Subject: Battery pack for our 18 V drills

Hello,

We make 18 V cordless drills for builders and need a rechargeable battery pack that slides onto the tool and onto our charger. We expect to sell 200,000 a year. The factory cost should stay near €18.

The drill stands on its battery, so we need a flat underside. Please stay within 130 x 85 x 55 mm and 450 g. We want at least 30 Wh. Heavy drilling draws 20 A, and we would like a full charge to run down at that rate without a pause.

The tool's foot is fixed. It needs a deck 66 mm wide over two side grooves. The grooves are 8 mm high, 58.6 mm apart at their floors, with their roofs 5 mm below the deck's top, and they end about 40 mm from the deck's tail edge. Eight positions at 6.35 mm pitch enter from that edge. Positions 3 and 6 are key fins; the others are 1 mm blades: 1 and 2 plus, 4 temperature, 5 pack code, 7 and 8 minus. A pocket in the foot, 34 mm wide and 5.5 mm deep, has its catching face 47 mm from the tail edge. The pack must lock there by itself and hold a 100 N pull. One finger should free it with no more than 20 N.

The packs will see building dust, -20 to 60 °C and falls of 1 m onto concrete. People lean on the standing drill, with about 150 N. No finger may reach live metal. The charger's fan draws air out through the top of the pack, so please let that air pass the cells.

The pack has to pass IEC 62133-2 and, for shipping, UN 38.3.

Regards

---

Positions are in millimetres: x runs from the nose (release) to the tail (contacts), y sideways, z up from the underside.

**1. Five 18650 cells give the voltage within the mass**

Five lithium-ion cells of 3.6 V in series give 18 V. At 2.0 Ah that is 36 Wh, against 30 asked. The chosen cell is rated for 22 A and weighs 45 g, so the cells take 225 g. Larger 21700 cells, at about 70 g each, would add 125 g and bring the pack to about 505 g, over the 450 limit. The 18650 is also a standard bought size, which serves the cost.

**2. One row of cells, lying crosswise**

At 19.3 pitch the row is 95.6 long.
- Turned lengthwise, the row would be 95.6 wide before any wall, over the 85 limit.
- Stacked three and two, the cells would add 19.3 x 0.866 = 16.7 to the height and make it about 66, over the 55 limit.

Crosswise in one layer, the case comes to 115.5 x 75 x 49.6, with a flat floor to stand on.

**3. The sides close the case**

Two shells with upright screws are the obvious case. But only 0.9 is free between cells, so along the long sides the screws would have to stand outside the cells' ends. A boss 5.6 wide outside the straps, which end at y 32.8, would reach 38.4 and make the pack wider than the 37.5 a side it has here.

Crosswise screws fit better. Midway between two cells and 7.6 above or below their axes, a screw's axis is 12.28 from each cell's axis. That leaves 3.08 to the cell, enough for a boss of 2.8 radius. So each side gets a cover with four screws.

The cover is also a clamp. Its tongue lies over a bead on the top housing and its floor lies under a shelf of the lower housing. Tongue and bead overlap by 1.0 along 74 on each side. The open sides also let the cells be welded in place.

**4. A latch that moves straight down**

The hook stands 5 above the deck and the stroke is 6, so it sinks 1 below. A lever pivoted near x = -10 would have the hook about 12 from its pivot and the thumb about 35, so the thumb would travel some 17. A separate button and hook would add parts and cost. Pad, ramp and hook are therefore one acetal moulding.

- **Pull.** The rear of the hook bears on the edge of its slot in the deck, so the spring carries none of the 100 N. Even if the hook's 1.8 x 33 front wall took a pull at its tip alone, it would see 100 x 5 / (33 x 1.8² / 6) = 28 MPa.
- **Thumb.** A thumb pushes inward as well as down. Two ribs run in guides under the top housing, and two runners low under the pad bear on slides of the cell carrier.
- **Spring.** Wire of 0.5, 7 outside, eight active coils: about 0.25 N/mm. From 27 free it is fitted at 18.7 and pressed to 12.7, which gives 2.1 and 3.6 N. Wire of 0.6 would give 7.7 N when pressed, and a thumb square to the steep lowest ribs would then need about 30 N, 10 over the limit. The latch weighs only 0.09 N, so the softer spring still lifts it.

**5. A core that can be tested before the case closes**

The lower housing cradles the cells. A carrier over them is screwed to four posts and holds the board, the spring and the latch's lower stops. Pockets have 0.3 of play on the diameter. Fences stop the cells endwise and give each strap its own window, with 6.3 between neighbouring straps.

The straps are nickel-plated steel, 0.3 x 8. Between two cells, 0.14 µΩ·m x 19.3 mm / 2.4 mm² = 1.1 mΩ, or 0.45 W at 20 A. Pure nickel would about halve that, but steel is cheaper. The four bridges lose 1.8 W, which adds to the heat that stops a full charge at 20 A, so the cell trials must also settle steel or nickel. The same two kinds of strap serve both sides, turned round.

The board watches each cell and the temperature, and cuts the current. A 30 A fuse backs it up. The model shows the board without these electronic parts.

**6. Contacts out of reach**

Each contact is a pair of phosphor-bronze leaves with a 0.23 gap at the throat, so a 1 mm blade opens each leaf by about 0.39. Two contacts per pole share the 20 A. They lie 3.2 below the deck's top and about 2.6 inside its tail edge, behind slots 2.2 wide. A glass-filled nylon block takes the blades' push off the solder joints.

**7. Air past the cells, dust slowed**

Air enters eight slots round the nose edge and rises in front of a closed shell, so nothing poked in reaches the first cell. A cross wall in the top housing sends it under the board, where a window in the carrier bares the other four cells. It leaves by the tail notches, blade slots and deck vents. A gasket would not help a case with vents, so the nose and tail seams are lapped and the board is varnished.

**Making 200,000 a year**

- **Housings, covers, carrier:** injection-moulded PC-ABS V-0, walls mostly 2 (the carrier's arches 1.4), with draft. Side slides form the top housing's grooves and beads and the crosswise screw holes. The covers need only a straight pull.
- **Latch:** red acetal, straight pull, cored to 1.8 walls.
- **Contact block:** PA6-GF30 V-0, straight pull, drafted sockets.
- **Latch spring:** coiled from stainless wire.
- **Straps and contacts:** progressive dies. The contacts' inside bend radius is 0.8, twice their thickness.
- **Board:** 1.6 FR-4 with 2 oz copper on both faces.
- **Foam pads, labels, cell rings:** cut with steel-rule dies from adhesive-backed sheet.
- **Bought:** cells, two thermistors, eight 2.5 x 10 thread-forming screws, seven 2.2 x 8 tapping screws.

**Putting it together**

1. Stick the rings on the cells and lay them in the lower housing with alternating poles.
2. Solder the thermistors to the board, add the block and contacts, then solder, test and varnish, leaving the contacts and the straps' lands bare.
3. Screw down the carrier, put silicone on cells 3 and 4 for the thermistors, and screw on the board.
4. Weld the straps, then solder their tails from minus to plus. Test the core.
5. Lay the top housing on its deck; add latch and spring; lower the core in upside down.
6. Push on the covers with their foam pads and drive eight screws.
7. Stick on the labels; test voltage, protection and latching.

**Check against the brief**

- **Size:** met, 115.5 x 75 x 49.6 mm.
- **Mass:** met, 380 g.
- **Voltage and energy:** met, 18 V and 36 Wh.
- **Flat underside:** met, flat over about 89 x 62.
- **Tool joint:** the deck is 66 wide, its grooves 8 high and 58.6 apart, the blade slots at 6.35 pitch and the hook's face 47 from the tail edge, as given. From about x = -24.5 towards the nose the case rises 1.5 above the deck, and a foot that lies on the deck beyond its pocket would strike it. Please send drawings of the tool's foot and the charger's: they must show clearance, or the case must come down to the deck's level there. Locking by itself is to be tested.
- **20 A draw:** to be tested; the cells are rated for 22 A. **A full charge at 20 A without a pause: missed.** Without a fan, I expect the cells to reach the temperature cut-off before they are empty. The cell must give way to an 18650 of lower internal resistance that still gives the pack 30 Wh, chosen by running it down at 20 A in the closed pack, in warm air too; it may cost more.
- **Release within 20 N:** met by estimate with clean guides: 5 to 9 N for pushes from straight down to 45° inward, and 30 x 3.6 / 7.7 = 14 N square to the steep lowest ribs. **With dirty guides: to be tested.** They take more, and trials with dust must show that every push stays within 20 N and that the hook still rises and locks.
- **100 N pull:** low stress by hand; to be tested.
- **150 N lean:** a cross wall stiffens the deck; to be tested.
- **1 m fall:** to be tested. I estimate 2.2 kN for the beads against 1.2 to 1.6 kN needed.
- **No finger on live metal:** met. Blade slots 2.2 wide, deck vents 2.6 and tail notches 3 are too narrow for a 12 mm test finger to reach the contacts, and the nose vents, 5 wide, lead to the closed shell.
- **Charger's air:** the path is there; the cooling is to be tested.
- **Dust, -20 to 60 °C, IEC 62133-2, UN 38.3:** to be tested.
- **€18:** not costed; quotes for the final cell, the board and the mouldings must be added up before tooling. Standard cells, steel straps, the one-piece latch and straight-pull covers serve it.

Weak spots still open: the top housing's sides reach 3.5 thick at the beads' aprons and may sink, while some tabs and lapped edges are only 1.1 to 1.5. A mould-filling study must show whether to core out the aprons and thicken the edges. The protection's trip points, and its recovery after an empty-battery cut-off, need proving on the first boards.

The pack modelled below still has the present cells. They hold up its release, because the safety and shipping tests must be run on the final ones. If no cell lasts a full charge in 60 °C air, would you accept a pause there?

design.py (build123d, millimetres) builds the pieces and their assembly, and ends with product, the parts list, where each made piece names the folder of its shop programs. Its other words: bodies: what moves as one, the first standing still; joins: how the copies of a body hold; joints: a tree, each at 0 in the pose drawn; stops: copies that meet at the end of a range; springs: their two ends; order: each copy with the way it comes from, and how far; show: about six seconds of the product at work; yearly: how many are made in a year; spec: the ratings, loads, sizes and flows of such a product.

FILE: design.py
"""18 V, 2.0 Ah slide-on battery pack. x runs from the nose (button) to the tail (contacts); the cells lie along y."""
from functools import cache
from math import copysign, radians, sqrt, tan

from build123d import *


WALL, RIB, DRAFT, GAP = 2, 1.2, 0.7, 0.15

# Cells: IEC 18650, in pockets with 0.3 of play on the diameter
CELL_D, CELL_END, CELL_Z, PITCH = 18.4, 32.5, 12.1, 19.3
POCKET_R, POCKET_Z = CELL_D / 2 + GAP, CELL_Z + GAP
CELL_X = [PITCH * k for k in range(-2, 3)]

# Case
NOSE, TAIL, SIDE, SPLIT, HALF = -56.5, 59, 36.8, 31, 37.5
SEAM, COVER_TOP, LEDGE, STEP, RAIL_Z, DECK, CROWN = 16, 24, 30, 32.7, 38, 43, 44.5
BELLY_R, TAIL_R = (14, 12), 4
LIP, LIP_T, LIP_SET, LIP_PLAY, LIP_HALF = 1.5, 1.2, 1.2, 0.2, 25  # lapped seams at nose and tail
# Top housing, level by level: z; x of the nose at the ridge, the flank, the corner and the side; the corner's width; x of the tail
ROWS = [(6, -57.2, -57.2, -57.1, -50.8, 7, 59.7), (11.5, -56.8, -56.8, -56.7, -50.6, 7, 59.3), (17, -56.4, -56.4, -56.3, -50.3, 7, 58.9), (22.5, -55.8, -55.6, -55.4, -50, 6.5, 58),
        (27.5, -54.7, -54.2, -54, -49, 5.5, 55.1), (32, -53, -51.8, -51.5, -47, 4.5, 50.5), (36, -50.3, -47.4, -47, -42.2, 4, 46.3),
        (39.5, -46.7, -42.5, -41.5, -36, 4, 42.5), (42.5, -42.4, -39.5, -37.8, -30.8, 5, 38.5), (45.5, -37.2, -36.7, -35, -27.3, 6, 34.5)]
SEAM_LINE = [(-53, SEAM, 2), (-48.5, COVER_TOP, 7), (54, COVER_TOP, 6), (56.7, SEAM, 1)]
SHOULDER = [(-25.6, CROWN, 2), (-20.8, RAIL_Z, 20), (-17.3, LEDGE, 1)]  # the tool's rails stop here

TOWER, RAIL, RAIL_END, DECK_END, EAR = 29.3, 33, 23.8, 20.7, 25.3
SLOT_PITCH, SLOT_W, SLOT_X = 6.35, 2.2, 8.7
SLOT_Y = [SLOT_PITCH * (k - 3.5) for k in range(8)]
DIMPLES = [(2.5, 16, 4.6), (2.5, -16, 4.6), (2.5, -22.2, 4.6), (-2.7, 25.5, 3.4), (-2.7, -25.5, 3.4)]
STEP_END, TAG_X, TAG_L, TAG_W, TAG_DEPTH = 51, 37.2, 13.4, 47, 0.5
VENT_PITCH, VENT_W, VENT_TOP, VENT_END = 7.4, 5, 13, -42

# Covers and their screws. A cover, section by section: y, and how far its nose, tail and underside are drawn in
COVER_ROWS = [(SPLIT, 0.1, 0, 0), (33.5, 0.6, 0.2, 0.08), (35.6, 2, 0.8, 0.3), (37, 4.5, 2.3, 0.9), (HALF, 7.5, 4.5, 2)]
SCREW_X, SCREW_Z = 1.5 * PITCH, (4.5, 19.7)
SCREW_D, SCREW_L, HEAD_D, HEAD_H, PILOT_D, CLEAR_D, BOSS_D = 2.5, 10, 5, 1.9, 2, 2.9, 5.6
SEAT, PANEL, LINING, FILM = HALF - HEAD_H, 36.1, 34.2, 0.2  # y of the screw seats, the label's bed and the inner face
PILOT_END = SEAT - SCREW_L - 1
TAB_W, TAB_IN, TAB_LOW = 9, 33, 16.4
# Each cover is a clamp: its tongue lies over a bead on the top housing's apron, its floor under the lower housing's shelf
APRON_Y, BEAD_Y, BEAD_Z = (33.15, 34.35), 35.5, (20.9, 22.35)
BEAD_RUNS = [(-44, -SCREW_X - TAB_W / 2), (TAB_W / 2 - SCREW_X, SCREW_X - TAB_W / 2), (SCREW_X + TAB_W / 2, 48)]
SHELF_X, SHELF_Z = 42, (1.35, 2.6)
LABEL = [(-41.5, 6, 4), (49, 6, 6), (49, 17.2, 1.5), (-41.5, 17.2, 2)]
LAND_REACH, LAND_HALF, LAND_ANGLE = 4.5, 3.7, 33
RECESS = [(-45, 3.6, 7.5), (52.3, 3.6, 8), (52.3, 20.7, 4.5), (-45, 20.7, 5.5)]

# Latch
STROKE, PLAY = 6, 0.25
PAD_FRONT, PAD_BACK, PAD_LOW, PAD_TOP, PAD_HALF, SILL = -54, -35, 26.6, 49.7, (14.9, 16.6), 21
PAD_FACE = [(-54.3, PAD_LOW - 1), (-53.2, 33, 10), (-47.8, 39.2, 30), (-39.3, 45.9, 3), (-37.8, PAD_TOP, 1)]
GRIP = [(-39.8, 40.8), (-43, 38.7), (-45.7, 36.2), (-48.1, 33.2), (-50.3, 29.5)]  # valleys between the thumb ribs
HOOK_FRONT, HOOK_BACK, HOOK_TOP = -26.4, -18, DECK + 5
BRIDGE, LATCH_LOW, LATCH_WALL, GUIDE_X, GUIDE_T, GUIDE_Y = CROWN - WALL, 29.5, 1.8, -30.5, 2, 18.8
SPRING_X, SPRING_Z, SPRING_D, SPRING_WIRE, SPRING_FREE = -SCREW_X, 22, 7, 0.5, 27
SPRING_L, SPRING_PEG = BRIDGE - LATCH_WALL - SPRING_Z, SPRING_D - 2 * SPRING_WIRE - 0.3
GUIDE_LOW, RAMP_FOOT, SKIRT_LOW, STOP_Y = LATCH_LOW - STROKE - 0.5, DECK - 0.4, 20.1, 15.6
RUNNER_X, RUNNER_Y, RUNNER_LOW, SLIDE_TOP, SLIDE_BACK = -49.6, (9.6, 11.2), 16.5, 19.9, -45  # runners under the pad, and their slides on the carrier

# Core
ARCH_T, ARCH_LOW, CARRIER_END, BOSS_END, AIR_WINDOW = 1.4, 15, 32, 32.8, (-17, 45, -20.5, 20.5)
FENCE_Y, FENCE_X, FENCE_TOP = (32.6, 33.9), 47.6, 12.8
FENCE_END = [(SHELF_X, SHELF_Z[0]), (SHELF_X, SHELF_Z[1]), (FENCE_X, 7), (FENCE_X - 0.1, FENCE_TOP)]
FENCE = [*FENCE_END, *((-x, z) for x, z in FENCE_END[::-1])]
STRAP_RUNS = [(CELL_X[0], CELL_X[0]), (CELL_X[1], CELL_X[2]), (CELL_X[3], CELL_X[4])]  # on the near side, from cell to cell
POST_X, POST_Y, POST_D, POST_BORES, FOOT_T = 51.3, 3 * VENT_PITCH, 4.6, (8, 10.5), 1.6
POSTS = [(x, y) for x in (-POST_X, POST_X) for y in (-POST_Y, POST_Y)]
CORE_SCREW_D, CORE_SCREW_L, CORE_PILOT_D, CORE_CLEAR_D = 2.2, 8, 1.7, 2.5
BOARD_Z, BOARD_T, BOARD_X, BOARD_HALF, BAY = 24.4, 1.6, 44, 31.5, (-16.5, 21.5)
BOARD_TOP = BOARD_Z + BOARD_T
CROSS_WALLS = [(BAY[0], BOARD_TOP + 0.5), (-5, DECK - 8)]  # x and lower edge: one sends the cooling air under the board, one stiffens the deck
KEY_Y = SLOT_Y[5]
BOARD_SCREW, BLOCK_SCREWS, PEGS, PEG_D = (SCREW_X, -21), [(PITCH / 2, -KEY_Y), (PITCH / 2, KEY_Y)], [(3.2, -KEY_Y), (3.2, KEY_Y)], 2
SENSOR_D, SENSOR_L, SENSOR_LEADS, SENSOR_SET = 3, 4.5, 2, PITCH / 2 - 0.5  # a bead leans on an inner cell, and can give way on its long leads
SENSORS = [(CELL_X[3] - SENSOR_SET, SLOT_Y[3]), (CELL_X[2] - SENSOR_SET, 15)]
SENSOR_Z = CELL_Z + sqrt(((CELL_D + SENSOR_D) / 2) ** 2 - SENSOR_SET ** 2)
STRAP_T, STRAP_W, STRAP_R, SENSE_W, STRAP_LAP, SLIT = 0.3, 8, 0.5, 3, 5, (7, 0.8)
STRAP_END, STRAP_CORNER, END_TAIL_W = 6.5, 1.5, 8
CAP_D, CAP_H, RING_D, RING_HOLE, RING_T = 10, 0.4, 17.4, 11, 0.25  # a cell's plus cap, and the insulating ring round it
FOAM_X, FOAM_T, FOAM_NOTCH = 43, 2, 7.4
LEAF_T, LEAF_R, LEAF_Z, LEG_X, LEG_W, LEG_L, LEG_HOLE = 0.4, 0.8, (33.3, 39.8), 2.8, 1.4, 4.2, 1.8
JAW = [(0, 1.8), (5.8, 1.8), (12.8, 0.25), (14.8, 1.5)]  # centre line of a leaf: heel, knee, throat, mouth
FLANGE, CONTACT_X, CONTACT_Z = 4.6, 3, BOARD_TOP + 1.4
BLOCK_BACK, BLOCK_FOOT, BLOCK_FRONT, SOCKET_TOP, BLOCK_TOP = 1.2, 12, 18, 32.3, 40.3
CONTACT_Y = [SLOT_Y[k] for k in (0, 1, 3, 4, 6, 7)]  # plus, plus, temperature, code, minus, minus; two slots are keys


def outline(corners):
    """A polygon of (u, v) or (u, v, radius)."""
    clockwise = sum(a[0] * b[1] - a[1] * b[0] for a, b in zip(corners, [*corners[1:], corners[0]])) < 0
    with BuildSketch() as shape:
        Polygon([c[:2] for c in (corners[::-1] if clockwise else corners)], align=None)
        for u, v, radius in (c for c in corners if len(c) > 2):
            fillet(shape.vertices().sort_by_distance((u, v, 0))[0], radius)
    return shape.sketch


def both_sides(half):
    """Corners on the +y side, and their mirror images."""
    return [*half, *((u, -v, *r) for u, v, *r in reversed(half))]


def box(u0, u1, v0, v1, *radius):
    return [(u0, v0, *radius), (u1, v0, *radius), (u1, v1, *radius), (u0, v1, *radius)]


def prism(corners, plane, start, end, draft=0):
    """An outline drawn from start to end along the plane's normal, narrowing by the draft."""
    with BuildPart() as solid:
        with BuildSketch():
            add(outline(corners))
        extrude(amount=abs(end - start), taper=draft)
    return plane.offset(start).location * (solid.part if end > start else solid.part.mirror(Plane.XY))


def upright(corners, start, end, draft=DRAFT):
    return prism(corners, Plane.XY, start, end, draft)


def across(corners, half=70):
    return prism(corners, Plane.XZ, -half, half)


def cross_peg(width, start, end, lead=0):
    """Two crossed ribs on the spring's axis, with a pointed end that finds the spring."""
    with BuildPart() as peg:
        for dx, dy in ((width / 2, RIB / 2), (RIB / 2, width / 2)):
            add(upright(box(SPRING_X - dx, SPRING_X + dx, -dy, dy), start, end))
        if lead:
            tips = peg.edges().group_by(Axis.Z)[-1 if end > start else 0].sort_by_distance((SPRING_X, 0, end))[-4:]
            chamfer(tips, lead)
    return peg.part


def hull(inset):
    with BuildPart() as body:
        for z, *nose, bend, tail in ROWS:
            ridge, flank, corner, side = (x + inset for x in nose)
            y, edge = SIDE - inset - (z - SEAM) * tan(radians(1)), 19 - inset / 2
            poles = both_sides([(side, y), ((corner + side) / 2, y), (corner + (side - corner) / 12, y - 0.4 * bend), (corner, y - bend),
                                (flank, edge + 4), (flank, edge + 1.3), (ridge, edge + 0.3), (ridge, edge - 1.5), (ridge, edge - 5)])
            with BuildSketch(Plane.XY.offset(z - 0.6 * inset)):
                with BuildLine():
                    BSpline(poles, [0, 0, 0, *range(len(poles) - 2), *[len(poles) - 3] * 3], 3)
                    FilletPolyline((side, -y), (tail - inset, -y), (tail - inset, y), (side, y), radius=TAIL_R - inset)
                make_face()
        loft()
    return body.part


@cache
def top_body(inset=0):
    """The top housing as a solid; with an inset, the room inside it."""
    foot = LEDGE - inset - 0.5
    with BuildPart() as body:
        profile = [(-65, 10), (-65, CROWN - inset), *((x - inset, z - inset, r) for x, z, r in SHOULDER), (65, LEDGE - inset), (65, 10)]
        add(across(profile, TOWER))
        for face, way in zip(body.faces().filter_by(Plane.XZ).sort_by(Axis.Y), (-1, 1)):
            extrude(face, 10, dir=(-tan(radians(DRAFT)), way, -tan(radians(DRAFT))))
        add(hull(inset), mode=Mode.INTERSECT)
        if not inset:
            fillet([edge for edge in body.edges().filter_by(GeomType.BSPLINE) if edge.center().Z > foot], 0.8)
        with BuildPart() as deck:
            add(upright(box(-28, DECK_END - inset, inset - TOWER, TOWER - inset), foot, DECK - inset))
            fillet(deck.edges().group_by(Axis.Z)[-1].sort_by(Axis.X)[-1], 0.8)
        with BuildPart() as step:
            add(upright(both_sides([(10, TOWER - inset), (45.3 - inset / 2, TOWER - inset, 3 - inset), (STEP_END - inset, 21, 14 - inset)]), foot, STEP - inset))
            fillet(step.edges().group_by(Axis.Z)[-1], 0.6)
    return body.part


def under_seam(drop=0):
    return [(-90, -25), (-90, SEAM - drop), *((x, z - drop, r) for x, z, r in SEAM_LINE), (90, SEAM - drop), (90, -25)]


def pad_plan(grow=0, back=PAD_BACK):
    return both_sides([(PAD_FRONT - grow, PAD_HALF[0] + grow, 4 + grow), (back, PAD_HALF[1] + grow)])


def pad_front(low, grow=0):
    """The U that the pad shows to the front."""
    return [(-PAD_HALF[0] - grow, low, 6), (PAD_HALF[0] + grow, low, 6), (PAD_HALF[0] + 0.8 + grow, 60), (-PAD_HALF[0] - 0.8 - grow, 60)]


def seam_rebate():
    return upright(box(NOSE + LIP_SET, TAIL - LIP_SET, -LIP_HALF - LIP_PLAY, LIP_HALF + LIP_PLAY), SEAM - 1, SEAM + LIP + GAP)


def latch_window():
    return upright(pad_plan(PLAY + 0.3, PAD_BACK + 1.4), SEAM - 1, CROWN + 0.5, 0.6)


def under_bridge():
    """The latch's upper stop, with a lead-in for the hook as it rises again."""
    low = DECK - WALL - 1
    return across([(PAD_BACK, low), (HOOK_FRONT, low), (HOOK_FRONT, BRIDGE + 1), (HOOK_FRONT - 0.9, BRIDGE), (PAD_BACK, BRIDGE)], PAD_HALF[1] + PLAY)


@cache
def top_openings():
    """Most of the openings that are cut into the top housing from above."""
    with BuildPart() as cuts:
        add(prism(pad_front(SILL, PLAY), Plane.YZ, NOSE - 1, PAD_FRONT + 7))
        hook = PAD_HALF[1] + PLAY
        add(upright(both_sides([(HOOK_FRONT - PLAY, hook), (HOOK_BACK + 2.3, hook), (HOOK_BACK + 2.3, hook - 3), (HOOK_BACK + PLAY, hook - 3)]), DECK - WALL - 0.2, CROWN + 1, -DRAFT))
        with Locations([(0, y) for y in SLOT_Y]):
            add(upright(box(SLOT_X, DECK_END + 2, -SLOT_W / 2, SLOT_W / 2, 0.8), DECK + 0.5, STEP))
        with GridLocations(0, 5.7, 1, 4):
            add(upright(box(-14.5, -7.8, -1.3, 1.3), DECK + 0.5, DECK - WALL - 0.2))
        with GridLocations(0, 5.2, 1, 5):
            add(upright(box(STEP_END - 4, STEP_END + 1, -1.5, 1.5), STEP + 0.5, LEDGE))
    return cuts.part


def apron(start, end):
    """It closes the seam behind a cover, and its bead carries the pack on the cover's tongue."""
    (inner, outer), (low, high) = APRON_Y, BEAD_Z
    section = [(inner, low + 0.6), (inner + 0.5, low), (BEAD_Y - 0.3, low), (BEAD_Y, low + 0.3), (BEAD_Y, high), (outer, high),
               (outer, COVER_TOP), (SIDE, COVER_TOP), (SIDE, CROWN), (inner - 0.25, CROWN)]
    return prism(section, Plane.YZ, start - 1, end + 1) & upright(box(start, end, 0, HALF), low, CROWN, -DRAFT)


def make_top_housing():
    with BuildPart() as top:
        add(top_body())
        with BuildPart():  # rails
            add(prism([(TOWER - 1, RAIL_Z), (RAIL, RAIL_Z + 0.1), (RAIL - 0.1, DECK, 0.6), (TOWER - 1, DECK)], Plane.YZ, -26, RAIL_END + 1))
            add(upright(box(DECK_END - 1.5, RAIL_END + 1, EAR, TOWER), LEDGE - 0.5, DECK))
            add(upright(box(-30, RAIL_END, 0, HALF), LEDGE - 1.4, CROWN), mode=Mode.INTERSECT)
            mirror(about=Plane.XZ)
        add(top_body(WALL), mode=Mode.SUBTRACT)
        add(across(under_seam()), mode=Mode.SUBTRACT)
        with BuildPart():  # latch guides, screw tabs, aprons and cross walls
            add(upright(box(GUIDE_X - 2.8, GUIDE_X + 2.8, PAD_HALF[1] + 0.4, GUIDE_Y + 1.8), BRIDGE + 0.5, GUIDE_LOW))
            play = PLAY + 0.05  # at the channel's mouth, from which it narrows
            add(upright(box(GUIDE_X - GUIDE_T / 2 - play, GUIDE_X + GUIDE_T / 2 + play, 15, GUIDE_Y + play), GUIDE_LOW, BRIDGE + 0.5, 0.6), mode=Mode.SUBTRACT)
            with BuildPart():
                with Locations((-SCREW_X, 0), (SCREW_X, 0)):
                    add(across([(-TAB_W / 2, TAB_LOW, 3), (TAB_W / 2, TAB_LOW, 3), (TAB_W / 2 + 0.3, CROWN), (-TAB_W / 2 - 0.3, CROWN)]))
                add(prism([(TAB_IN, TAB_LOW - 1), (LINING, TAB_LOW - 1), (LINING, COVER_TOP), (SIDE, COVER_TOP), (SIDE, CROWN), (TAB_IN - 0.3, CROWN)], Plane.YZ, NOSE, TAIL), mode=Mode.INTERSECT)
                add([apron(*run) for run in BEAD_RUNS])
                add(top_body(WALL / 2), mode=Mode.INTERSECT)
            with Locations(Plane.XZ):
                with Locations((-SCREW_X, SCREW_Z[1]), (SCREW_X, SCREW_Z[1])):
                    Cylinder(CLEAR_D / 2, 2 * HALF, mode=Mode.SUBTRACT)
            mirror(about=Plane.XZ)
            for x, low in CROSS_WALLS:
                add(upright(box(x - 0.7, x + 0.7, 1.5 - TOWER, TOWER - 1.5), DECK - 1, low, 0.6))
        add([under_bridge(), seam_rebate(), latch_window(), top_openings()], mode=Mode.SUBTRACT)
        with GridLocations(0, 2 * TOWER + 1.2, 1, 2):  # grooves that core out the rails
            add(upright(box(-23.5, RAIL_END - 1.3, -0.9, 0.9), DECK, DECK - 2.8), mode=Mode.SUBTRACT)
        with BuildSketch(Plane.XY.offset(DECK)):
            for x, y, d in DIMPLES:
                with Locations((x, y)):
                    Circle(d / 2)
        extrude(amount=-0.8, mode=Mode.SUBTRACT)
        with BuildSketch(Plane.XY.offset(STEP)), Locations((TAG_X, 0)):
            RectangleRounded(TAG_L, TAG_W, 1)
        extrude(amount=-TAG_DEPTH, mode=Mode.SUBTRACT)
    return top.part


def belly(inset=0, top=SEAM):
    """Side view of the lower housing, with draft on its ends."""
    lean = top * tan(radians(1))
    return [(NOSE + inset + lean, inset, BELLY_R[0] - inset), (TAIL - inset - lean, inset, BELLY_R[1] - inset), (TAIL - inset, top), (NOSE + inset, top)]


def cell_pockets(radius=POCKET_R):
    with BuildPart() as pockets:
        with Locations(Plane.XZ), Locations([(x, POCKET_Z) for x in CELL_X]):
            Cylinder(radius, 2 * HALF)
    return pockets.part


def pilot_holes(z):
    with BuildPart() as holes:
        with BuildSketch(Plane.XZ.offset(HALF)), Locations((-SCREW_X, z), (SCREW_X, z)):
            Circle(PILOT_D / 2 + 0.1)
        extrude(amount=PILOT_END - HALF, taper=0.6)
        mirror(about=Plane.XZ)
    return holes.part


def nose_post(y):
    return box(NOSE + WALL, CELL_X[0] - POCKET_R - 0.5, y - POST_D / 2, y + POST_D / 2)


@cache
def nose_vents():
    """The slots pass up in front of the first cell's shell, so that nothing reaches the cell through them."""
    with BuildPart() as vents:
        with GridLocations(0, VENT_PITCH, 1, 8):
            add(upright(box(NOSE - 2, VENT_END - 0.7, -VENT_W / 2 + 0.3, VENT_W / 2 - 0.3), -1, POCKET_Z, 1))
        add([cell_pockets(POCKET_R + RIB), *(upright(nose_post(y), POCKET_Z, 0) for y in (-POST_Y, POST_Y))], mode=Mode.SUBTRACT)
        with GridLocations(0, VENT_PITCH, 1, 8):
            add(upright(box(NOSE - 2, VENT_END, -VENT_W / 2 - 0.1, VENT_W / 2 + 0.1), -1, VENT_TOP) - across(belly(WALL + 0.2)))
    return vents.part


def lower_boss(grow=0, foot=1):
    r = BOSS_D / 2 + grow
    return [(-r - 0.1, foot), (r + 0.1, foot), (r, SCREW_Z[0] + r, r - 0.2), (-r, SCREW_Z[0] + r, r - 0.2)]


def fence_doors():
    """Ways through the near fence for the cover's lower bosses."""
    with BuildPart() as doors:
        with Locations((-SCREW_X, 0), (SCREW_X, 0)):
            add(prism(lower_boss(PLAY, -1), Plane.XZ, SPLIT, HALF, -1))
    return doors.part


def between_fences():
    return upright(box(NOSE, TAIL, -FENCE_Y[0], FENCE_Y[0]), SHELF_Z[1], COVER_TOP, -0.6)


def fence():
    """The near side's wall: it stops the cells endwise, and holds each strap in a window of its own."""
    reach, sill = STRAP_END + LIP_PLAY, CELL_Z - STRAP_W / 2 - LIP_PLAY
    with BuildPart() as wall:
        add(prism(FENCE, Plane.XZ, FENCE_Y[0] - 0.1, FENCE_Y[1]))
        add(between_fences(), mode=Mode.SUBTRACT)
        add(prism(box(-SHELF_X, SHELF_X, *SHELF_Z), Plane.XZ, SPLIT - 1.5, FENCE_Y[1]))
        for first, last in STRAP_RUNS:
            add(upright(box(first - reach, last + reach, -HALF, 0), sill, SEAM, -DRAFT) & across(box(first - reach - 0.1, last + reach + 0.1, sill, LEDGE, STRAP_CORNER)), mode=Mode.SUBTRACT)
        add([fence_doors(), upright(box(SCREW_X - BOSS_D / 2, SCREW_X + BOSS_D / 2, -HALF, -SPLIT), SCREW_Z[0], CELL_Z, -DRAFT)], mode=Mode.SUBTRACT)
    return wall.part

def make_lower_housing():
    shell = CELL_X[0] - POCKET_R
    with BuildPart() as lower:
        with BuildPart():  # cell cradles, screw bosses, the carrier's posts, and the first cell's shell with its fins
            for y in (-POST_Y, -VENT_PITCH, VENT_PITCH, POST_Y):
                add(upright(box(CELL_X[0] - 2, 50, y - 0.7, y + 0.7), 1, 8))
            with Locations((-SCREW_X, 0), (SCREW_X, 0)):
                add(prism(lower_boss(), Plane.XZ, POST_Y, SPLIT))
            with BuildSketch(Plane.XY.offset(ARCH_LOW)), Locations((POST_X, POST_Y)):
                Circle(POST_D / 2)
            extrude(amount=-ARCH_LOW, taper=-DRAFT)
            add(upright(nose_post(POST_Y), POCKET_Z, ARCH_LOW))
            mirror(about=Plane.XZ)
            add(upright(box(NOSE, CELL_X[0], 0.8 - SPLIT, SPLIT - 0.8), 0, POCKET_Z))
            add(upright(box(shell - RIB, shell, 1 - SPLIT, SPLIT - 1), POCKET_Z, ARCH_LOW))
            add(across(belly(WALL / 2)), mode=Mode.INTERSECT)
        add(across(belly(), SPLIT) - across(belly(WALL)))
        add((across(belly(WALL / 2), SPLIT - 1.2) - across(belly(3.2))) & upright(box(NOSE, shell, -SPLIT, SPLIT), 0, VENT_TOP + 0.5))
        with BuildPart() as lips:  # for the top housing, with a lead-in
            front, rear = NOSE + LIP_SET + LIP_PLAY, TAIL - LIP_SET - LIP_PLAY
            add(upright(box(front, rear, -LIP_HALF, LIP_HALF), SEAM - 7, SEAM + LIP, 0.6))
            chamfer(lips.edges().group_by(Axis.Z)[-1], 0.5)
            add(upright(box(front + LIP_T, rear - LIP_T, -HALF, HALF), SEAM - 7, COVER_TOP, -0.6), mode=Mode.SUBTRACT)
        add([cell_pockets(), nose_vents(), pilot_holes(SCREW_Z[0])], mode=Mode.SUBTRACT)
        with PolarLocations(0, 2):
            add(fence())
        for x, depth in zip((-POST_X, POST_X), POST_BORES):
            with BuildSketch(Plane.XY.offset(ARCH_LOW)), Locations((x, -POST_Y), (x, POST_Y)):
                Circle(CORE_PILOT_D / 2 + 0.05)
            extrude(amount=-depth, taper=0.6, mode=Mode.SUBTRACT)
    return lower.part


def cover_body(inset=0):
    """The near cover as a solid that runs on above its seam; with an inset, the room inside it."""
    with BuildPart() as body:
        for y, nose, tail, floor in COVER_ROWS:
            x0, x1, z = NOSE + nose + inset, TAIL - tail - inset, floor + inset
            with BuildSketch(Plane.XZ.offset(y - inset * (y - SPLIT) / (HALF - SPLIT))):
                add(outline([(x0 + 0.2, z, BELLY_R[0] - inset - 0.7 * nose), (x1 - 0.2, z, BELLY_R[1] - z), (x1, LEDGE), (x0, LEDGE)]))
        loft()
    return body.part


def cover_limit():
    """The cover's upper edge, which follows the seam and is bevelled outside it."""
    with BuildPart() as limit:
        for y, drop in ((SPLIT, 0), (SIDE - 0.1, 0.1), (HALF + 0.1, 3.5)):
            with BuildSketch(Plane.XZ.offset(y)):
                add(outline(under_seam(drop)))
        loft(ruled=True)
    return limit.part


def land(x, z, foot, grow=0):
    """Corners of the raised land round a screw, from the level of its foot to its tip and back."""
    tip = z + (LAND_REACH + grow) * (1 if z < CELL_Z else -1)
    narrow = LAND_HALF + grow
    wide = narrow + abs(tip - foot) * tan(radians(LAND_ANGLE))
    return [(x - wide, foot, 0.5), (x - narrow, tip, 1.5), (x + narrow, tip, 1.5), (x + wide, foot, 0.5)]


@cache
def near_cover():
    with BuildPart() as cover:
        add(cover_body())
        with BuildPart(mode=Mode.SUBTRACT):
            add(cover_body(WALL))
            with BuildPart(mode=Mode.SUBTRACT):  # lining and screw pads
                add(prism(RECESS, Plane.XZ, SEAT, LINING, 45))
                with BuildSketch(Plane.XZ.offset(LINING)), GridLocations(2 * SCREW_X, 0, 2, 1), Locations([(0, z) for z in SCREW_Z]):
                    Circle(4.3)
                extrude(amount=2)
        add(prism(box(-SHELF_X - 0.5, SHELF_X + 0.5, SHELF_Z[0] - GAP, SCREW_Z[0]), Plane.XZ, FENCE_Y[1] + LIP_PLAY, SPLIT, -0.6), mode=Mode.SUBTRACT)
        with Locations((-SCREW_X, 0), (SCREW_X, 0)):
            add(prism(lower_boss(), Plane.XZ, SPLIT, SEAT + 0.2, -1))
        for start, end in BEAD_RUNS:  # the tongue, with a lead-in, and the bead's groove under it
            tip, under = APRON_Y[1] + GAP, BEAD_Z[1] + GAP
            add(prism([(-tip, under + 0.2), (-tip - 0.2, under), (-PANEL, under), (-PANEL, COVER_TOP), (-tip, COVER_TOP)], Plane.YZ, start, end))
            add(prism(box(start - GAP, end + GAP, BEAD_Z[0] - GAP, under), Plane.XZ, LINING + 1, BEAD_Y + GAP), mode=Mode.SUBTRACT)
        add(cover_limit(), mode=Mode.INTERSECT)
        with BuildPart(mode=Mode.SUBTRACT):
            for y, corners in ((PANEL, LABEL), (HALF + 0.05, RECESS)):
                with BuildSketch(Plane.XZ.offset(y)):
                    add(outline(corners))
            loft()
            for x in (-SCREW_X, SCREW_X):
                for z, foot in zip(SCREW_Z, (0, COVER_TOP)):
                    add(prism(land(x, z, foot), Plane.XZ, PANEL - 0.5, HALF + 0.5, 10), mode=Mode.SUBTRACT)
        with Locations(Plane.XZ.offset(HALF)), GridLocations(2 * SCREW_X, 0, 2, 1), Locations([(0, z) for z in SCREW_Z]):
            CounterBoreHole(CLEAR_D / 2, HEAD_D / 2 + 0.5, HEAD_H)
    return cover.part


def make_near_cover():
    return near_cover()


def make_far_cover():  # the mirror image of the near cover
    return near_cover().mirror(Plane.XZ)


@cache
def under_latch_rim():
    """What lies under the rim of the pad and under the latch's body."""
    with BuildPart() as under:
        add(across([(-90, -5), (-90, PAD_LOW), (-51.8, PAD_LOW), (-50.8, 32), (-46.3, 37.7), (-38.6, 43.3), (PAD_BACK - 1, 43.3), (PAD_BACK - 0.2, LATCH_LOW), (20, LATCH_LOW), (20, -5)]))
        add(upright(box(-90, -47.5, -50, 50), 0, PAD_LOW + 5, 3) - prism(pad_front(PAD_LOW), Plane.YZ, -90, -40))
    return under.part


@cache
def latch_dish():
    with BuildPart() as dish:
        with BuildSketch(Plane.XZ):
            with BuildLine():
                for start, end in zip(GRIP, GRIP[1:]):
                    SagittaArc(start, end, -0.5)
                Polyline(GRIP[-1], (-50.8, PAD_LOW), (-60, PAD_LOW), (-60, 52), (-38.3, 52), GRIP[0])
            make_face()
        extrude(amount=20, both=True)
        add(prism([(-12.6, PAD_LOW + 2, 4.5), (12.6, PAD_LOW + 2, 4.5), (15.2, 52), (-15.2, 52)], Plane.YZ, -60, -30), mode=Mode.INTERSECT)
    return dish.part


@cache
def latch_hollow():
    roof, front = BRIDGE - LATCH_WALL, PAD_FRONT + 0.8 + LATCH_WALL
    with BuildPart() as hollow:
        add(across([(front - 1, 15), (front - 1, PAD_LOW), (-49.3, PAD_LOW + 0.3), (-46.5, 32.3), (-44.3, 34.9), (-41.8, 37.2), (-38.3, 39.4), (-37.7, 45.5), (-36.6, 45.5), (-36.4, roof),
                    (HOOK_FRONT + LATCH_WALL, roof), (HOOK_FRONT + LATCH_WALL + 0.1, HOOK_TOP - 3), (HOOK_BACK - LATCH_WALL - 0.1, DECK - 1.5), (HOOK_BACK - LATCH_WALL + 0.2, 15)]))
        add(upright(both_sides([(front, 12.4, 2), (PAD_BACK - 1, 14), (PAD_BACK + 3, PAD_HALF[1] - LATCH_WALL), (HOOK_BACK, PAD_HALF[1] - LATCH_WALL)]), 15, HOOK_TOP, 0.6), mode=Mode.INTERSECT)
        add(cross_peg(SPRING_PEG, roof, roof - 5, 1), mode=Mode.SUBTRACT)
    return hollow.part


def make_latch():
    with BuildPart() as latch:
        with BuildPart() as pad:
            add(across([*PAD_FACE, (0, PAD_TOP), (0, PAD_LOW - 1)]))
            add(upright(pad_plan(0.05), PAD_LOW - 1, PAD_TOP + 1, 0.6), mode=Mode.INTERSECT)
            fillet([edge for edge in pad.edges().filter_by(GeomType.LINE, reverse=True) if edge.center().Z > PAD_LOW + 3], 0.6)
            add(prism([(-20, 20), (20, 20), (PAD_HALF[1] - 0.6, PAD_TOP - 0.1, 3.5), (0.6 - PAD_HALF[1], PAD_TOP - 0.1, 3.5)], Plane.YZ, -60, -30), mode=Mode.INTERSECT)
        with BuildPart():  # body and hook
            add(across([(PAD_BACK - 2, LATCH_LOW), (PAD_BACK - 2, BRIDGE), (HOOK_FRONT, BRIDGE), (HOOK_FRONT + 0.1, HOOK_TOP, 0.4), (HOOK_FRONT + 2.6, HOOK_TOP, 0.8), (HOOK_BACK, RAMP_FOOT), (HOOK_BACK + 0.15, LATCH_LOW)]))
            add(upright(box(PAD_BACK - 3, 0, -PAD_HALF[1] - 0.1, PAD_HALF[1] + 0.1), LATCH_LOW, HOOK_TOP + 1, 0.6), mode=Mode.INTERSECT)
            add(across([(HOOK_FRONT + 1.2, HOOK_TOP), (HOOK_BACK - 0.8, RAMP_FOOT), (HOOK_BACK + 1, RAMP_FOOT), (HOOK_BACK + 1, HOOK_TOP)], PAD_HALF[1] - 2.5), mode=Mode.SUBTRACT)
            add(upright(box(GUIDE_X - GUIDE_T / 2, GUIDE_X + GUIDE_T / 2, -GUIDE_Y, GUIDE_Y), LATCH_LOW, BRIDGE, 0.6))
        add(under_latch_rim(), mode=Mode.SUBTRACT)
        with BuildPart():  # skirt
            add(upright(pad_plan(-0.6), CROWN, SKIRT_LOW, 0.6))
            add(under_latch_rim(), mode=Mode.INTERSECT)
            add(across([(-51, SILL - 2), (SLIDE_BACK - 1, LATCH_LOW), (-30, LATCH_LOW), (-30, SILL - 2)]), mode=Mode.SUBTRACT)
        add([latch_dish(), latch_hollow()], mode=Mode.SUBTRACT)
        with BuildPart() as runners:  # they take the thumb's inward push, so that the latch cannot cock
            add(upright(box(PAD_FRONT + 2, RUNNER_X, *RUNNER_Y), PAD_LOW + 1, RUNNER_LOW, 0.6))
            chamfer(runners.edges().group_by(Axis.Z)[0], 0.4)
            mirror(about=Plane.XZ)
    return latch.part


def make_carrier():
    r, reach = BOSS_D / 2, CELL_X[-1] + POCKET_R + ARCH_T
    with BuildPart() as carrier:
        with BuildSketch(Plane.XZ) as arches:
            with Locations([(x, POCKET_Z) for x in CELL_X]):
                Circle(POCKET_R + ARCH_T)
            fillet([v for v in arches.vertices() if v.Y > ARCH_LOW], 1.2)
        extrude(amount=CARRIER_END, both=True)
        add(upright(box(*AIR_WINDOW, 2), BOARD_Z, CELL_Z), mode=Mode.SUBTRACT)  # four cells lie bare in the air that passes under the board
        with BuildPart():
            for start, y in ((-reach, BOARD_HALF - 3.5), (BAY[0] - 0.5, KEY_Y)):  # ribs that carry the board
                add(upright(box(start, reach, y - 0.75, y + 0.75), ARCH_LOW, BOARD_Z))
            add(upright(box(SPRING_X, HOOK_BACK, STOP_Y - 0.75, STOP_Y + 0.75), ARCH_LOW, LATCH_LOW - STROKE))  # the latch stops right under its hook
            face, cheek = RUNNER_X + GAP, RUNNER_Y[0] - GAP  # a runner's slide
            add(upright([(face, RUNNER_Y[1]), (face, cheek), (face - 1.4, cheek), (face - 1.4, cheek - RIB), (SLIDE_BACK, cheek - RIB), (SLIDE_BACK, RUNNER_Y[1])], ARCH_LOW, SLIDE_TOP, 0.6))
            with BuildPart() as bosses:  # for the upper cover screws, with a lead-in for the tabs
                with Locations((-SCREW_X, 0), (SCREW_X, 0)):
                    add(upright(box(-r, r, PILOT_END - 1.5, BOSS_END), SCREW_Z[1] - r, SCREW_Z[1] + r))
                chamfer(bosses.edges().group_by(Axis.Z)[-1].group_by(Axis.Y)[-1], 0.7)
            with PolarLocations(0, 2):  # feet that are screwed to the posts
                add(upright(box(reach - 2, POST_X + POST_D / 2, POST_Y - 4, POST_Y + 4, 1), ARCH_LOW, ARCH_LOW + FOOT_T))
            mirror(about=Plane.XZ)
        add([cross_peg(SPRING_D + 2, ARCH_LOW, SPRING_Z), cross_peg(SPRING_PEG, SPRING_Z, SPRING_Z + 5, 1.8)])
        with BuildSketch(Plane.XY.offset(BOARD_Z)), Locations(BOARD_SCREW, *BLOCK_SCREWS):
            Circle(POST_D / 2)
        extrude(amount=ARCH_LOW - BOARD_Z, taper=-DRAFT)
        with Locations(Plane.XY.offset(BOARD_Z)), Locations(BOARD_SCREW, *BLOCK_SCREWS):
            Hole(CORE_PILOT_D / 2, CORE_SCREW_L - 0.9)
        with Locations(POSTS):
            Hole(CORE_CLEAR_D / 2)
        add([cell_pockets(), pilot_holes(SCREW_Z[1])], mode=Mode.SUBTRACT)
        split(bisect_by=Plane.XY.offset(ARCH_LOW))
    return carrier.part


def strap(cells, tail):
    """A strap of nickel-plated steel over one or two cells, with a tail that rises over the first and folds onto the board."""
    rise, far, half = BOARD_TOP - CELL_Z, (cells - 1) * PITCH + STRAP_END, STRAP_W / 2
    a, b, c, d = box(-STRAP_END, far, -half, half, STRAP_CORNER)
    with BuildPart() as piece:
        with BuildSketch(Plane.XZ):
            add(outline([a, b, c, (tail / 2, half, STRAP_R), (tail / 2, rise - STRAP_R), (-tail / 2, rise - STRAP_R), (-tail / 2, half, STRAP_R), d]))
            with Locations([(k * PITCH, 0) for k in range(cells)]):  # slits between the weld spots
                SlotOverall(*SLIT, mode=Mode.SUBTRACT)
        extrude(amount=STRAP_T)
        add(prism([(0, rise - STRAP_R - 1), (0, rise, STRAP_R), (STRAP_LAP, rise), (STRAP_LAP, rise + STRAP_T), (-STRAP_T, rise + STRAP_T, STRAP_R + STRAP_T), (-STRAP_T, rise - STRAP_R - 1)], Plane.YZ, -tail / 2, tail / 2))
    return piece.part


def make_bridge_strap():
    return strap(2, SENSE_W)


def make_end_strap():
    return strap(1, END_TAIL_W)


def make_contact():
    low, high = (z - CONTACT_Z for z in LEAF_Z)
    with BuildPart() as contact:
        with BuildSketch():
            with BuildLine():
                FilletPolyline(both_sides(JAW[::-1]), radius=LEAF_R + LEAF_T / 2)
                offset(amount=LEAF_T / 2)
            make_face()
        extrude(amount=high)
        extrude(contact.faces().sort_by(Axis.Z)[0], LEG_L)
        add(across([(-1, 0), (LEG_X - LEG_W / 2, 0), (LEG_X - LEG_W / 2, -LEG_L), (LEG_X + LEG_W / 2, -LEG_L), (LEG_X + LEG_W / 2, 0), (FLANGE, 0), (FLANGE, low, 0.8), (20, low), (20, high), (-1, high)]), mode=Mode.INTERSECT)
    return contact.part


def under_block():
    """The board, and the room for its parts under the dividers."""
    return across([(-20, 0), (-20, BOARD_TOP), (BLOCK_FOOT, BOARD_TOP), (BLOCK_FOOT + 0.5, BOARD_TOP + 2), (BLOCK_FRONT, BOARD_TOP + 5), (40, BOARD_TOP + 5), (40, 0)])


def make_contact_block():
    """Each contact stands in a socket that sets it square and takes the blade's push. Air passes where the keys run."""
    back, front, half, bay = CONTACT_X - LEAF_T / 2, CONTACT_X + FLANGE, JAW[0][1] + LEAF_T / 2, SLOT_PITCH / 2 + 0.3
    with BuildPart() as block:
        with BuildPart() as dividers:
            with GridLocations(0, SLOT_PITCH, 1, len(SLOT_Y) + 1):
                add(upright(box(BLOCK_BACK, BLOCK_FRONT, -0.7, 0.7), BOARD_TOP, BLOCK_TOP, 0.6))
            chamfer(dividers.edges().group_by(Axis.Z)[-1].group_by(Axis.X)[-1], 1)
        add(upright(box(BLOCK_BACK, BLOCK_FOOT, -4 * SLOT_PITCH, 4 * SLOT_PITCH), BOARD_TOP, CONTACT_Z, 0.6))
        with Locations([(0, y) for y in CONTACT_Y]):
            add(upright(box(BLOCK_BACK, front + 1.3, -bay, bay), BOARD_TOP, SOCKET_TOP, 0.6))
            add(upright(box(BLOCK_BACK, back + 0.1, -bay, bay), BOARD_TOP, BLOCK_TOP, 0.6))
            add(upright(box(back - 0.05, front + 0.05, -half - 0.03, half + 0.03), CONTACT_Z, DECK, -0.6), mode=Mode.SUBTRACT)
            add(upright(box(CONTACT_X + LEG_X - 1.2, CONTACT_X + LEG_X + 1.2, -half - 0.03, half + 0.03), BOARD_TOP, CONTACT_Z, 0), mode=Mode.SUBTRACT)
        with Locations(SENSORS[0]):  # room for a thermistor's leads
            add(upright(box(-1.1, 3, -2.1, 2.1), BOARD_TOP, CONTACT_Z, 0), mode=Mode.SUBTRACT)
        add(under_block(), mode=Mode.SUBTRACT)
        with Locations(BLOCK_SCREWS):
            Hole(CORE_SCREW_D / 2 + 0.1)
        with BuildSketch(Plane.XY.offset(BOARD_TOP)), Locations(PEGS):
            Circle(PEG_D / 2)
        extrude(amount=0.2 - BOARD_T)
        chamfer(block.edges().group_by(Axis.Z)[0], 0.3)
    return block.part


def board_outline():
    return both_sides([(BAY[0], BAY[1], 1.5), (-BOARD_X, BAY[1], 1), (-BOARD_X, BOARD_HALF, 1), (BOARD_X, BOARD_HALF, 1)])


def make_board():
    with BuildPart() as board:
        add(upright(board_outline(), 0, BOARD_T, 0))
        with Locations(BOARD_SCREW, *BLOCK_SCREWS):
            Hole(CORE_CLEAR_D / 2)
        with Locations(PEGS):
            Hole(PEG_D / 2 + 0.05)
        with Locations([(CONTACT_X + LEG_X, y) for y in CONTACT_Y]), GridLocations(0, 2 * JAW[0][1], 1, 2):
            Hole(LEG_HOLE / 2)
        with Locations(SENSORS), GridLocations(0, SENSOR_LEADS, 1, 2):
            Hole(0.35)
    return board.part


def side_label_outline(margin=0.2):
    a, b, c, d = [(x - copysign(margin, x), z - copysign(margin, z - CELL_Z), r) for x, z, r in LABEL]
    lower, upper = ([corner for x in (-SCREW_X, SCREW_X) for corner in land(x, z, edge[1], margin)] for z, edge in zip(SCREW_Z, (a, c)))
    return [a, *lower, b, c, *upper[::-1], d]


def make_side_label():
    return upright(side_label_outline(), 0, FILM, 0)


def tail_label_outline(margin=0.3):
    return box(margin - TAG_L / 2, TAG_L / 2 - margin, margin - TAG_W / 2, TAG_W / 2 - margin, 0.8)


def make_tail_label():
    return upright(tail_label_outline(), 0, FILM, 0)


def foam_outline():
    """A strip with a notch for each post of the fence."""
    low, high, half = 0.2 - STRAP_W / 2, FENCE_TOP + 0.2 - CELL_Z, FOAM_NOTCH / 2
    posts = [(before[1] + after[0]) / 2 for before, after in zip(STRAP_RUNS, STRAP_RUNS[1:])]
    a, b, c, d = box(-FOAM_X, FOAM_X, low, STRAP_W / 2, 2)
    return [a, *((x + u, v, 0.5) for x in posts for u, v in ((-half, low), (-half, high), (half, high), (half, low))), b, c, d]


def make_foam_pad():  # squeezed 30% against the straps, it keeps the cells from rattling
    return upright(foam_outline(), 0, FOAM_T, 0)


def make_cell_ring():  # keeps the strap off the can's rim, which is minus
    with BuildPart() as ring:
        with BuildSketch():
            Circle(RING_D / 2)
            Circle(RING_HOLE / 2, mode=Mode.SUBTRACT)
        extrude(amount=RING_T)
    return ring.part


def make_spring():
    with BuildPart() as spring:
        with BuildSketch():
            Circle(SPRING_D / 2)
            Circle(SPRING_D / 2 - SPRING_WIRE, mode=Mode.SUBTRACT)
        extrude(amount=SPRING_L)
    return spring.part


def make_cell():
    with BuildPart() as cell:
        Cylinder(CELL_D / 2, 2 * CELL_END - CAP_H, align=(Align.CENTER, Align.CENTER, Align.MIN))
        fillet(cell.edges().filter_by(GeomType.CIRCLE), 0.5)
        Cylinder(CAP_D / 2, 2 * CELL_END, align=(Align.CENTER, Align.CENTER, Align.MIN))
    return cell.part


def pan_screw(d, length, head, height):
    with BuildPart() as screw:
        with BuildSketch(Plane.XZ):
            add(outline([(0, -length), (d / 4, -length), (d / 2, d / 2 - length), (d / 2, 0), (head / 2, 0), (head / 2, height, height / 2), (0, height)]))
        revolve(axis=Axis.Z)
    return screw.part

def make_cover_screw():
    with BuildPart() as screw:
        add(pan_screw(SCREW_D, SCREW_L, HEAD_D, HEAD_H))
        with BuildSketch(Plane.XY.offset(HEAD_H)):  # ISO 10664 six-lobe socket T8
            Circle(1.2)
            with PolarLocations(1.35, 6):
                Circle(0.48, mode=Mode.SUBTRACT)
        extrude(amount=-1, mode=Mode.SUBTRACT)
    return screw.part


def make_board_screw():
    return pan_screw(CORE_SCREW_D, CORE_SCREW_L, 4.2, 1.8)


def make_thermistor():
    with BuildPart() as sensor:
        Cylinder(SENSOR_D / 2, SENSOR_L, rotation=(90, 0, 0))
        fillet(sensor.edges().filter_by(GeomType.CIRCLE), 1)
        with BuildSketch(), GridLocations(0, SENSOR_LEADS, 1, 2):
            Circle(0.2)
        extrude(amount=BOARD_TOP + 1 - SENSOR_Z)
    return sensor.part


if __name__ == "__main__":
    cell, ring, bridge, end_strap, contact = make_cell(), make_cell_ring(), make_bridge_strap(), make_end_strap(), make_contact()
    cover_screw, board_screw, thermistor, label, foam = make_cover_screw(), make_board_screw(), make_thermistor(), make_side_label(), make_foam_pad()
    sides = [Rot(0, 0, 0), Rot(0, 0, 180)]
    assembly = Compound(children=[
        Location() * make_lower_housing(),  # Lower housing-1
        Location() * make_top_housing(),  # Top housing-1
        Location() * make_near_cover(),  # Near cover-1
        Location() * make_far_cover(),  # Far cover-1
        Location() * make_latch(),  # Latch-1
        Location() * make_carrier(),  # Cell carrier-1
        Location() * make_contact_block(),  # Contact block-1
        Pos(SPRING_X, 0, SPRING_Z) * make_spring(),  # Latch spring-1
        Pos(0, 0, BOARD_Z) * make_board(),  # Board-1
        Pos(TAG_X, 0, STEP - TAG_DEPTH) * make_tail_label(),  # Tail label-1
        *[Pos(x, 0, CELL_Z) * sides[k % 2] * Pos(0, CELL_END, 0) * Rot(90, 0, 0) * cell for k, x in enumerate(CELL_X)],  # Cell
        *[Pos(x, 0, CELL_Z) * sides[k % 2] * Pos(0, CAP_H - CELL_END, 0) * Rot(90, 0, 0) * ring for k, x in enumerate(CELL_X)],  # Cell ring
        *[side * Pos(x, -CELL_END, CELL_Z) * bridge for side in sides for x in CELL_X[1::2]],  # Bridge strap
        *[side * Pos(CELL_X[0], -CELL_END, CELL_Z) * end_strap for side in sides],  # End strap
        *[Pos(CONTACT_X, y, CONTACT_Z) * contact for y in CONTACT_Y],  # Contact
        *[Pos(x, y, SENSOR_Z) * thermistor for x, y in SENSORS],  # Thermistor
        *[Pos(x, y, z) * board_screw for (x, y), z in zip([*BLOCK_SCREWS, BOARD_SCREW], (CONTACT_Z, CONTACT_Z, BOARD_TOP))],  # Board screw
        *[Pos(x, y, ARCH_LOW + FOOT_T) * board_screw for x, y in POSTS],  # Carrier screw
        *[side * Pos(x, -SEAT, z) * Rot(90, 0, 0) * cover_screw for side in sides for z in SCREW_Z for x in (-SCREW_X, SCREW_X)],  # Cover screw
        *[side * Pos(0, FOAM_T - LINING, CELL_Z) * Rot(90, 0, 0) * foam for side in sides],  # Foam pad
        *[Pos(0, y, 0) * Rot(90, 0, 0) * label for y in (-PANEL, PANEL + FILM)],  # Side label
    ])


def copies(name, *numbers):
    return [f"{name}-{n}" for n in numbers]


BLACK = {"material": "PC-ABS V0", "finish": "#232326 plastic"}
TAPS = [(1, 2, 3), (2, 4, 5), (3, 4, 3), (4, 2, 1)]  # each bridge strap, and the two cells that it links
product = {
    "name": "18 V 2.0 Ah slide-on power tool battery pack",
    "yearly": 200000,
    "pieces": {
        "Lower housing": {"folder": "lower_housing", **BLACK},
        "Top housing": {"folder": "top_housing", **BLACK},
        "Near cover": {"folder": "near_cover", **BLACK},
        "Far cover": {"folder": "far_cover", **BLACK},
        "Cell carrier": {"folder": "carrier", **BLACK},
        "Contact block": {"folder": "contact_block", "material": "PA6-GF30 V0", "finish": "black plastic"},
        "Latch": {"folder": "latch", "material": "acetal (POM)", "finish": "#e8382c plastic"},
        "Latch spring": {"folder": "spring", "material": "stainless steel 304", "finish": "stainless steel"},
        "Board": {"folder": "board", "material": "FR4", "finish": "green plastic"},
        "Bridge strap": {"folder": "bridge_strap", "material": "steel DC01", "finish": "nickel"},  # battery strip, bought nickel-plated
        "End strap": {"folder": "end_strap", "material": "steel DC01", "finish": "nickel"},  # the same strip
        "Contact": {"folder": "contact", "material": "phosphor bronze", "finish": "silver"},
        "Cell ring": {"folder": "cell_ring", "material": "card", "finish": "card"},  # fish paper (vulcanised fibre)
        "Foam pad": {"folder": "foam_pad", "material": "foam", "finish": "black foam"},  # flame-retardant closed-cell foam
        "Side label": {"folder": "side_label", "material": "PET", "finish": "#4b4e55 plastic"},
        "Tail label": {"folder": "tail_label", "material": "PET", "finish": "#dcdce0 plastic"},
        "Cell": {"bought": "18650 lithium-ion cell 3.6 V 2.0 Ah 22 A, flat top, nickel-plated steel can", "material": "steel", "finish": "green paint", "grams": 45},  # the green is an insulating shrink sleeve
        "Thermistor": {"bought": "NTC thermistor 10k, epoxy bead 3 x 4.5 mm", "material": "epoxy", "finish": "black plastic", "grams": 0.1},
        "Board screw": {"bought": "TAPPING 2.2x8"},  # its head has a cross recess
        "Carrier screw": {"bought": "TAPPING 2.2x8"},
        "Cover screw": {"bought": "thread-forming screw for plastics 2.5 x 10, six-lobe pan head", "material": "steel", "finish": "blackened steel", "grams": 0.6,
                        "threads": [{"male": True, "d": SCREW_D, "pitch": -1.1, "from": [0, 0, 0], "to": [0, 0, -SCREW_L]}]},
    },
    "bodies": {"case": ["Lower housing-1"], "latch": ["Latch-1"]},
    "joins": [  # straps are spot welded to the cells
        *([f"Bridge strap-{strap}", f"Cell-{cell}", "weld"] for strap, *cells in TAPS for cell in cells),
        ["End strap-1", "Cell-1", "weld"], ["End strap-2", "Cell-5", "weld"],
        *([copy, "Board-1", "solder"] for copy in copies("Bridge strap", 1, 2, 3, 4) + copies("End strap", 1, 2) + copies("Contact", *range(1, 7)) + copies("Thermistor", 1, 2)),
        ["Thermistor-1", "Cell-4", "glue"], ["Thermistor-2", "Cell-3", "glue"],  # the beads are bedded in heat-conducting silicone
        *([f"Cell ring-{n}", f"Cell-{n}", "glue"] for n in range(1, 6)),  # rings, pads and labels are self-adhesive
        ["Foam pad-1", "Near cover-1", "glue"], ["Foam pad-2", "Far cover-1", "glue"],
        ["Side label-1", "Near cover-1", "glue"], ["Side label-2", "Far cover-1", "glue"], ["Tail label-1", "Top housing-1", "glue"]],
    "joints": [{"name": "release", "type": "slide", "on": "case", "moves": "latch", "at": [GUIDE_X, 0, 35], "axis": [0, 0, -1], "range": [0, STROKE]}],
    "stops": [{"joint": "release", "at": 0, "between": ["Latch-1", "Top housing-1"]}, {"joint": "release", "at": STROKE, "between": ["Latch-1", "Cell carrier-1"]}],
    "springs": [{"copy": "Latch spring-1", "from": ["case", [SPRING_X, 0, SPRING_Z]], "to": ["latch", [SPRING_X, 0, SPRING_Z + SPRING_L]]}],
    "order": [
        *({"group": f"cell{n}", "steps": [{"put": [f"Cell-{n}"]}, {"put": [f"Cell ring-{n}"], "from": [0, (-1) ** n, 0], "travel": 10}]} for n in range(1, 6)),
        {"group": "board", "steps": [
            {"put": ["Board-1"]},
            {"put": copies("Thermistor", 1, 2), "from": [0, 0, -1], "travel": 10},  # soldered at a gauged height
            {"put": ["Contact block-1"], "from": [0, 0, 1], "travel": 10},
            {"put": copies("Contact", *range(1, 7)), "from": [0, 0, 1], "travel": 20}]},
        {"group": "core", "steps": [
            {"put": ["Lower housing-1"]},
            *({"put": [f"@cell{n}"], "from": [0, 0, 1], "travel": 25} for n in range(1, 6)),
            {"put": ["Cell carrier-1"], "from": [0, 0, 1], "travel": 20},
            {"put": copies("Carrier screw", 1, 2, 3, 4), "from": [0, 0, 1], "travel": 25},
            {"put": ["@board"], "from": [0, 0, 1], "travel": 20},
            {"put": copies("Board screw", 1, 2, 3), "from": [0, 0, 1], "travel": 25},
            {"put": ["End strap-2", *copies("Bridge strap", 3, 4)], "from": [0, 1, 0], "travel": 15},
            {"put": ["End strap-1", *copies("Bridge strap", 1, 2)], "from": [0, -1, 0], "travel": 15}]},  # all are welded, then soldered in turn from minus to plus
        {"put": ["Top housing-1"]},  # it lies on its deck in a nest, so that the latch rests in its guides and the spring stands on its peg
        {"put": ["Latch-1"], "from": [0, 0, -1], "travel": 40},
        {"put": ["Latch spring-1"], "from": [0, 0, -1], "travel": 30},
        {"put": ["@core"], "from": [0, 0, -1], "travel": 40},  # the first cover then hooks the case shut
        {"group": "near", "steps": [{"put": ["Near cover-1"]}, {"put": ["Foam pad-1"], "from": [0, 1, 0], "travel": 10}]},
        {"put": ["@near"], "from": [0, -1, 0], "travel": 15},
        {"put": copies("Cover screw", 1, 2, 3, 4), "from": [0, -1, 0], "travel": 15},
        {"group": "far", "steps": [{"put": ["Far cover-1"]}, {"put": ["Foam pad-2"], "from": [0, -1, 0], "travel": 10}]},
        {"put": ["@far"], "from": [0, 1, 0], "travel": 15},
        {"put": copies("Cover screw", 5, 6, 7, 8), "from": [0, 1, 0], "travel": 15},
        {"put": ["Side label-1"], "from": [0, -1, 0], "travel": 10},
        {"put": ["Side label-2"], "from": [0, 1, 0], "travel": 10},
        {"put": ["Tail label-1"], "from": [0, 0, 1], "travel": 20}],
    "show": [{"move": {"release": STROKE}, "seconds": 1.5}, {"move": {"release": 0}, "seconds": 1.5}] * 2,
    "spec": {"size": [TAIL - NOSE, 2 * HALF, PAD_TOP], "grams": 380, "volts": 18, "run_hours": 0.1,  # 2 Ah at 20 A
             "use": "handheld", "celsius": [-20, 60], "drop_mm": 1000,
             "flows": [{"of": "air", "in": [-51.5, VENT_PITCH / 2, 15], "out": [-11, 2.9, DECK - 5], "bore": 2}],  # cooling: from the nose vents over the cells, round the board's tail, to the deck's vents
             "loads": [{"on": "Latch-1", "newtons": 100, "way": [1, 0, 0], "at": [HOOK_FRONT, 0, DECK + 3]},  # the tool pulls on the hook
                       {"on": "Top housing-1", "newtons": 150, "way": [0, 0, -1], "at": [0, 0, DECK]}]},  # a hand leans on the standing tool
}
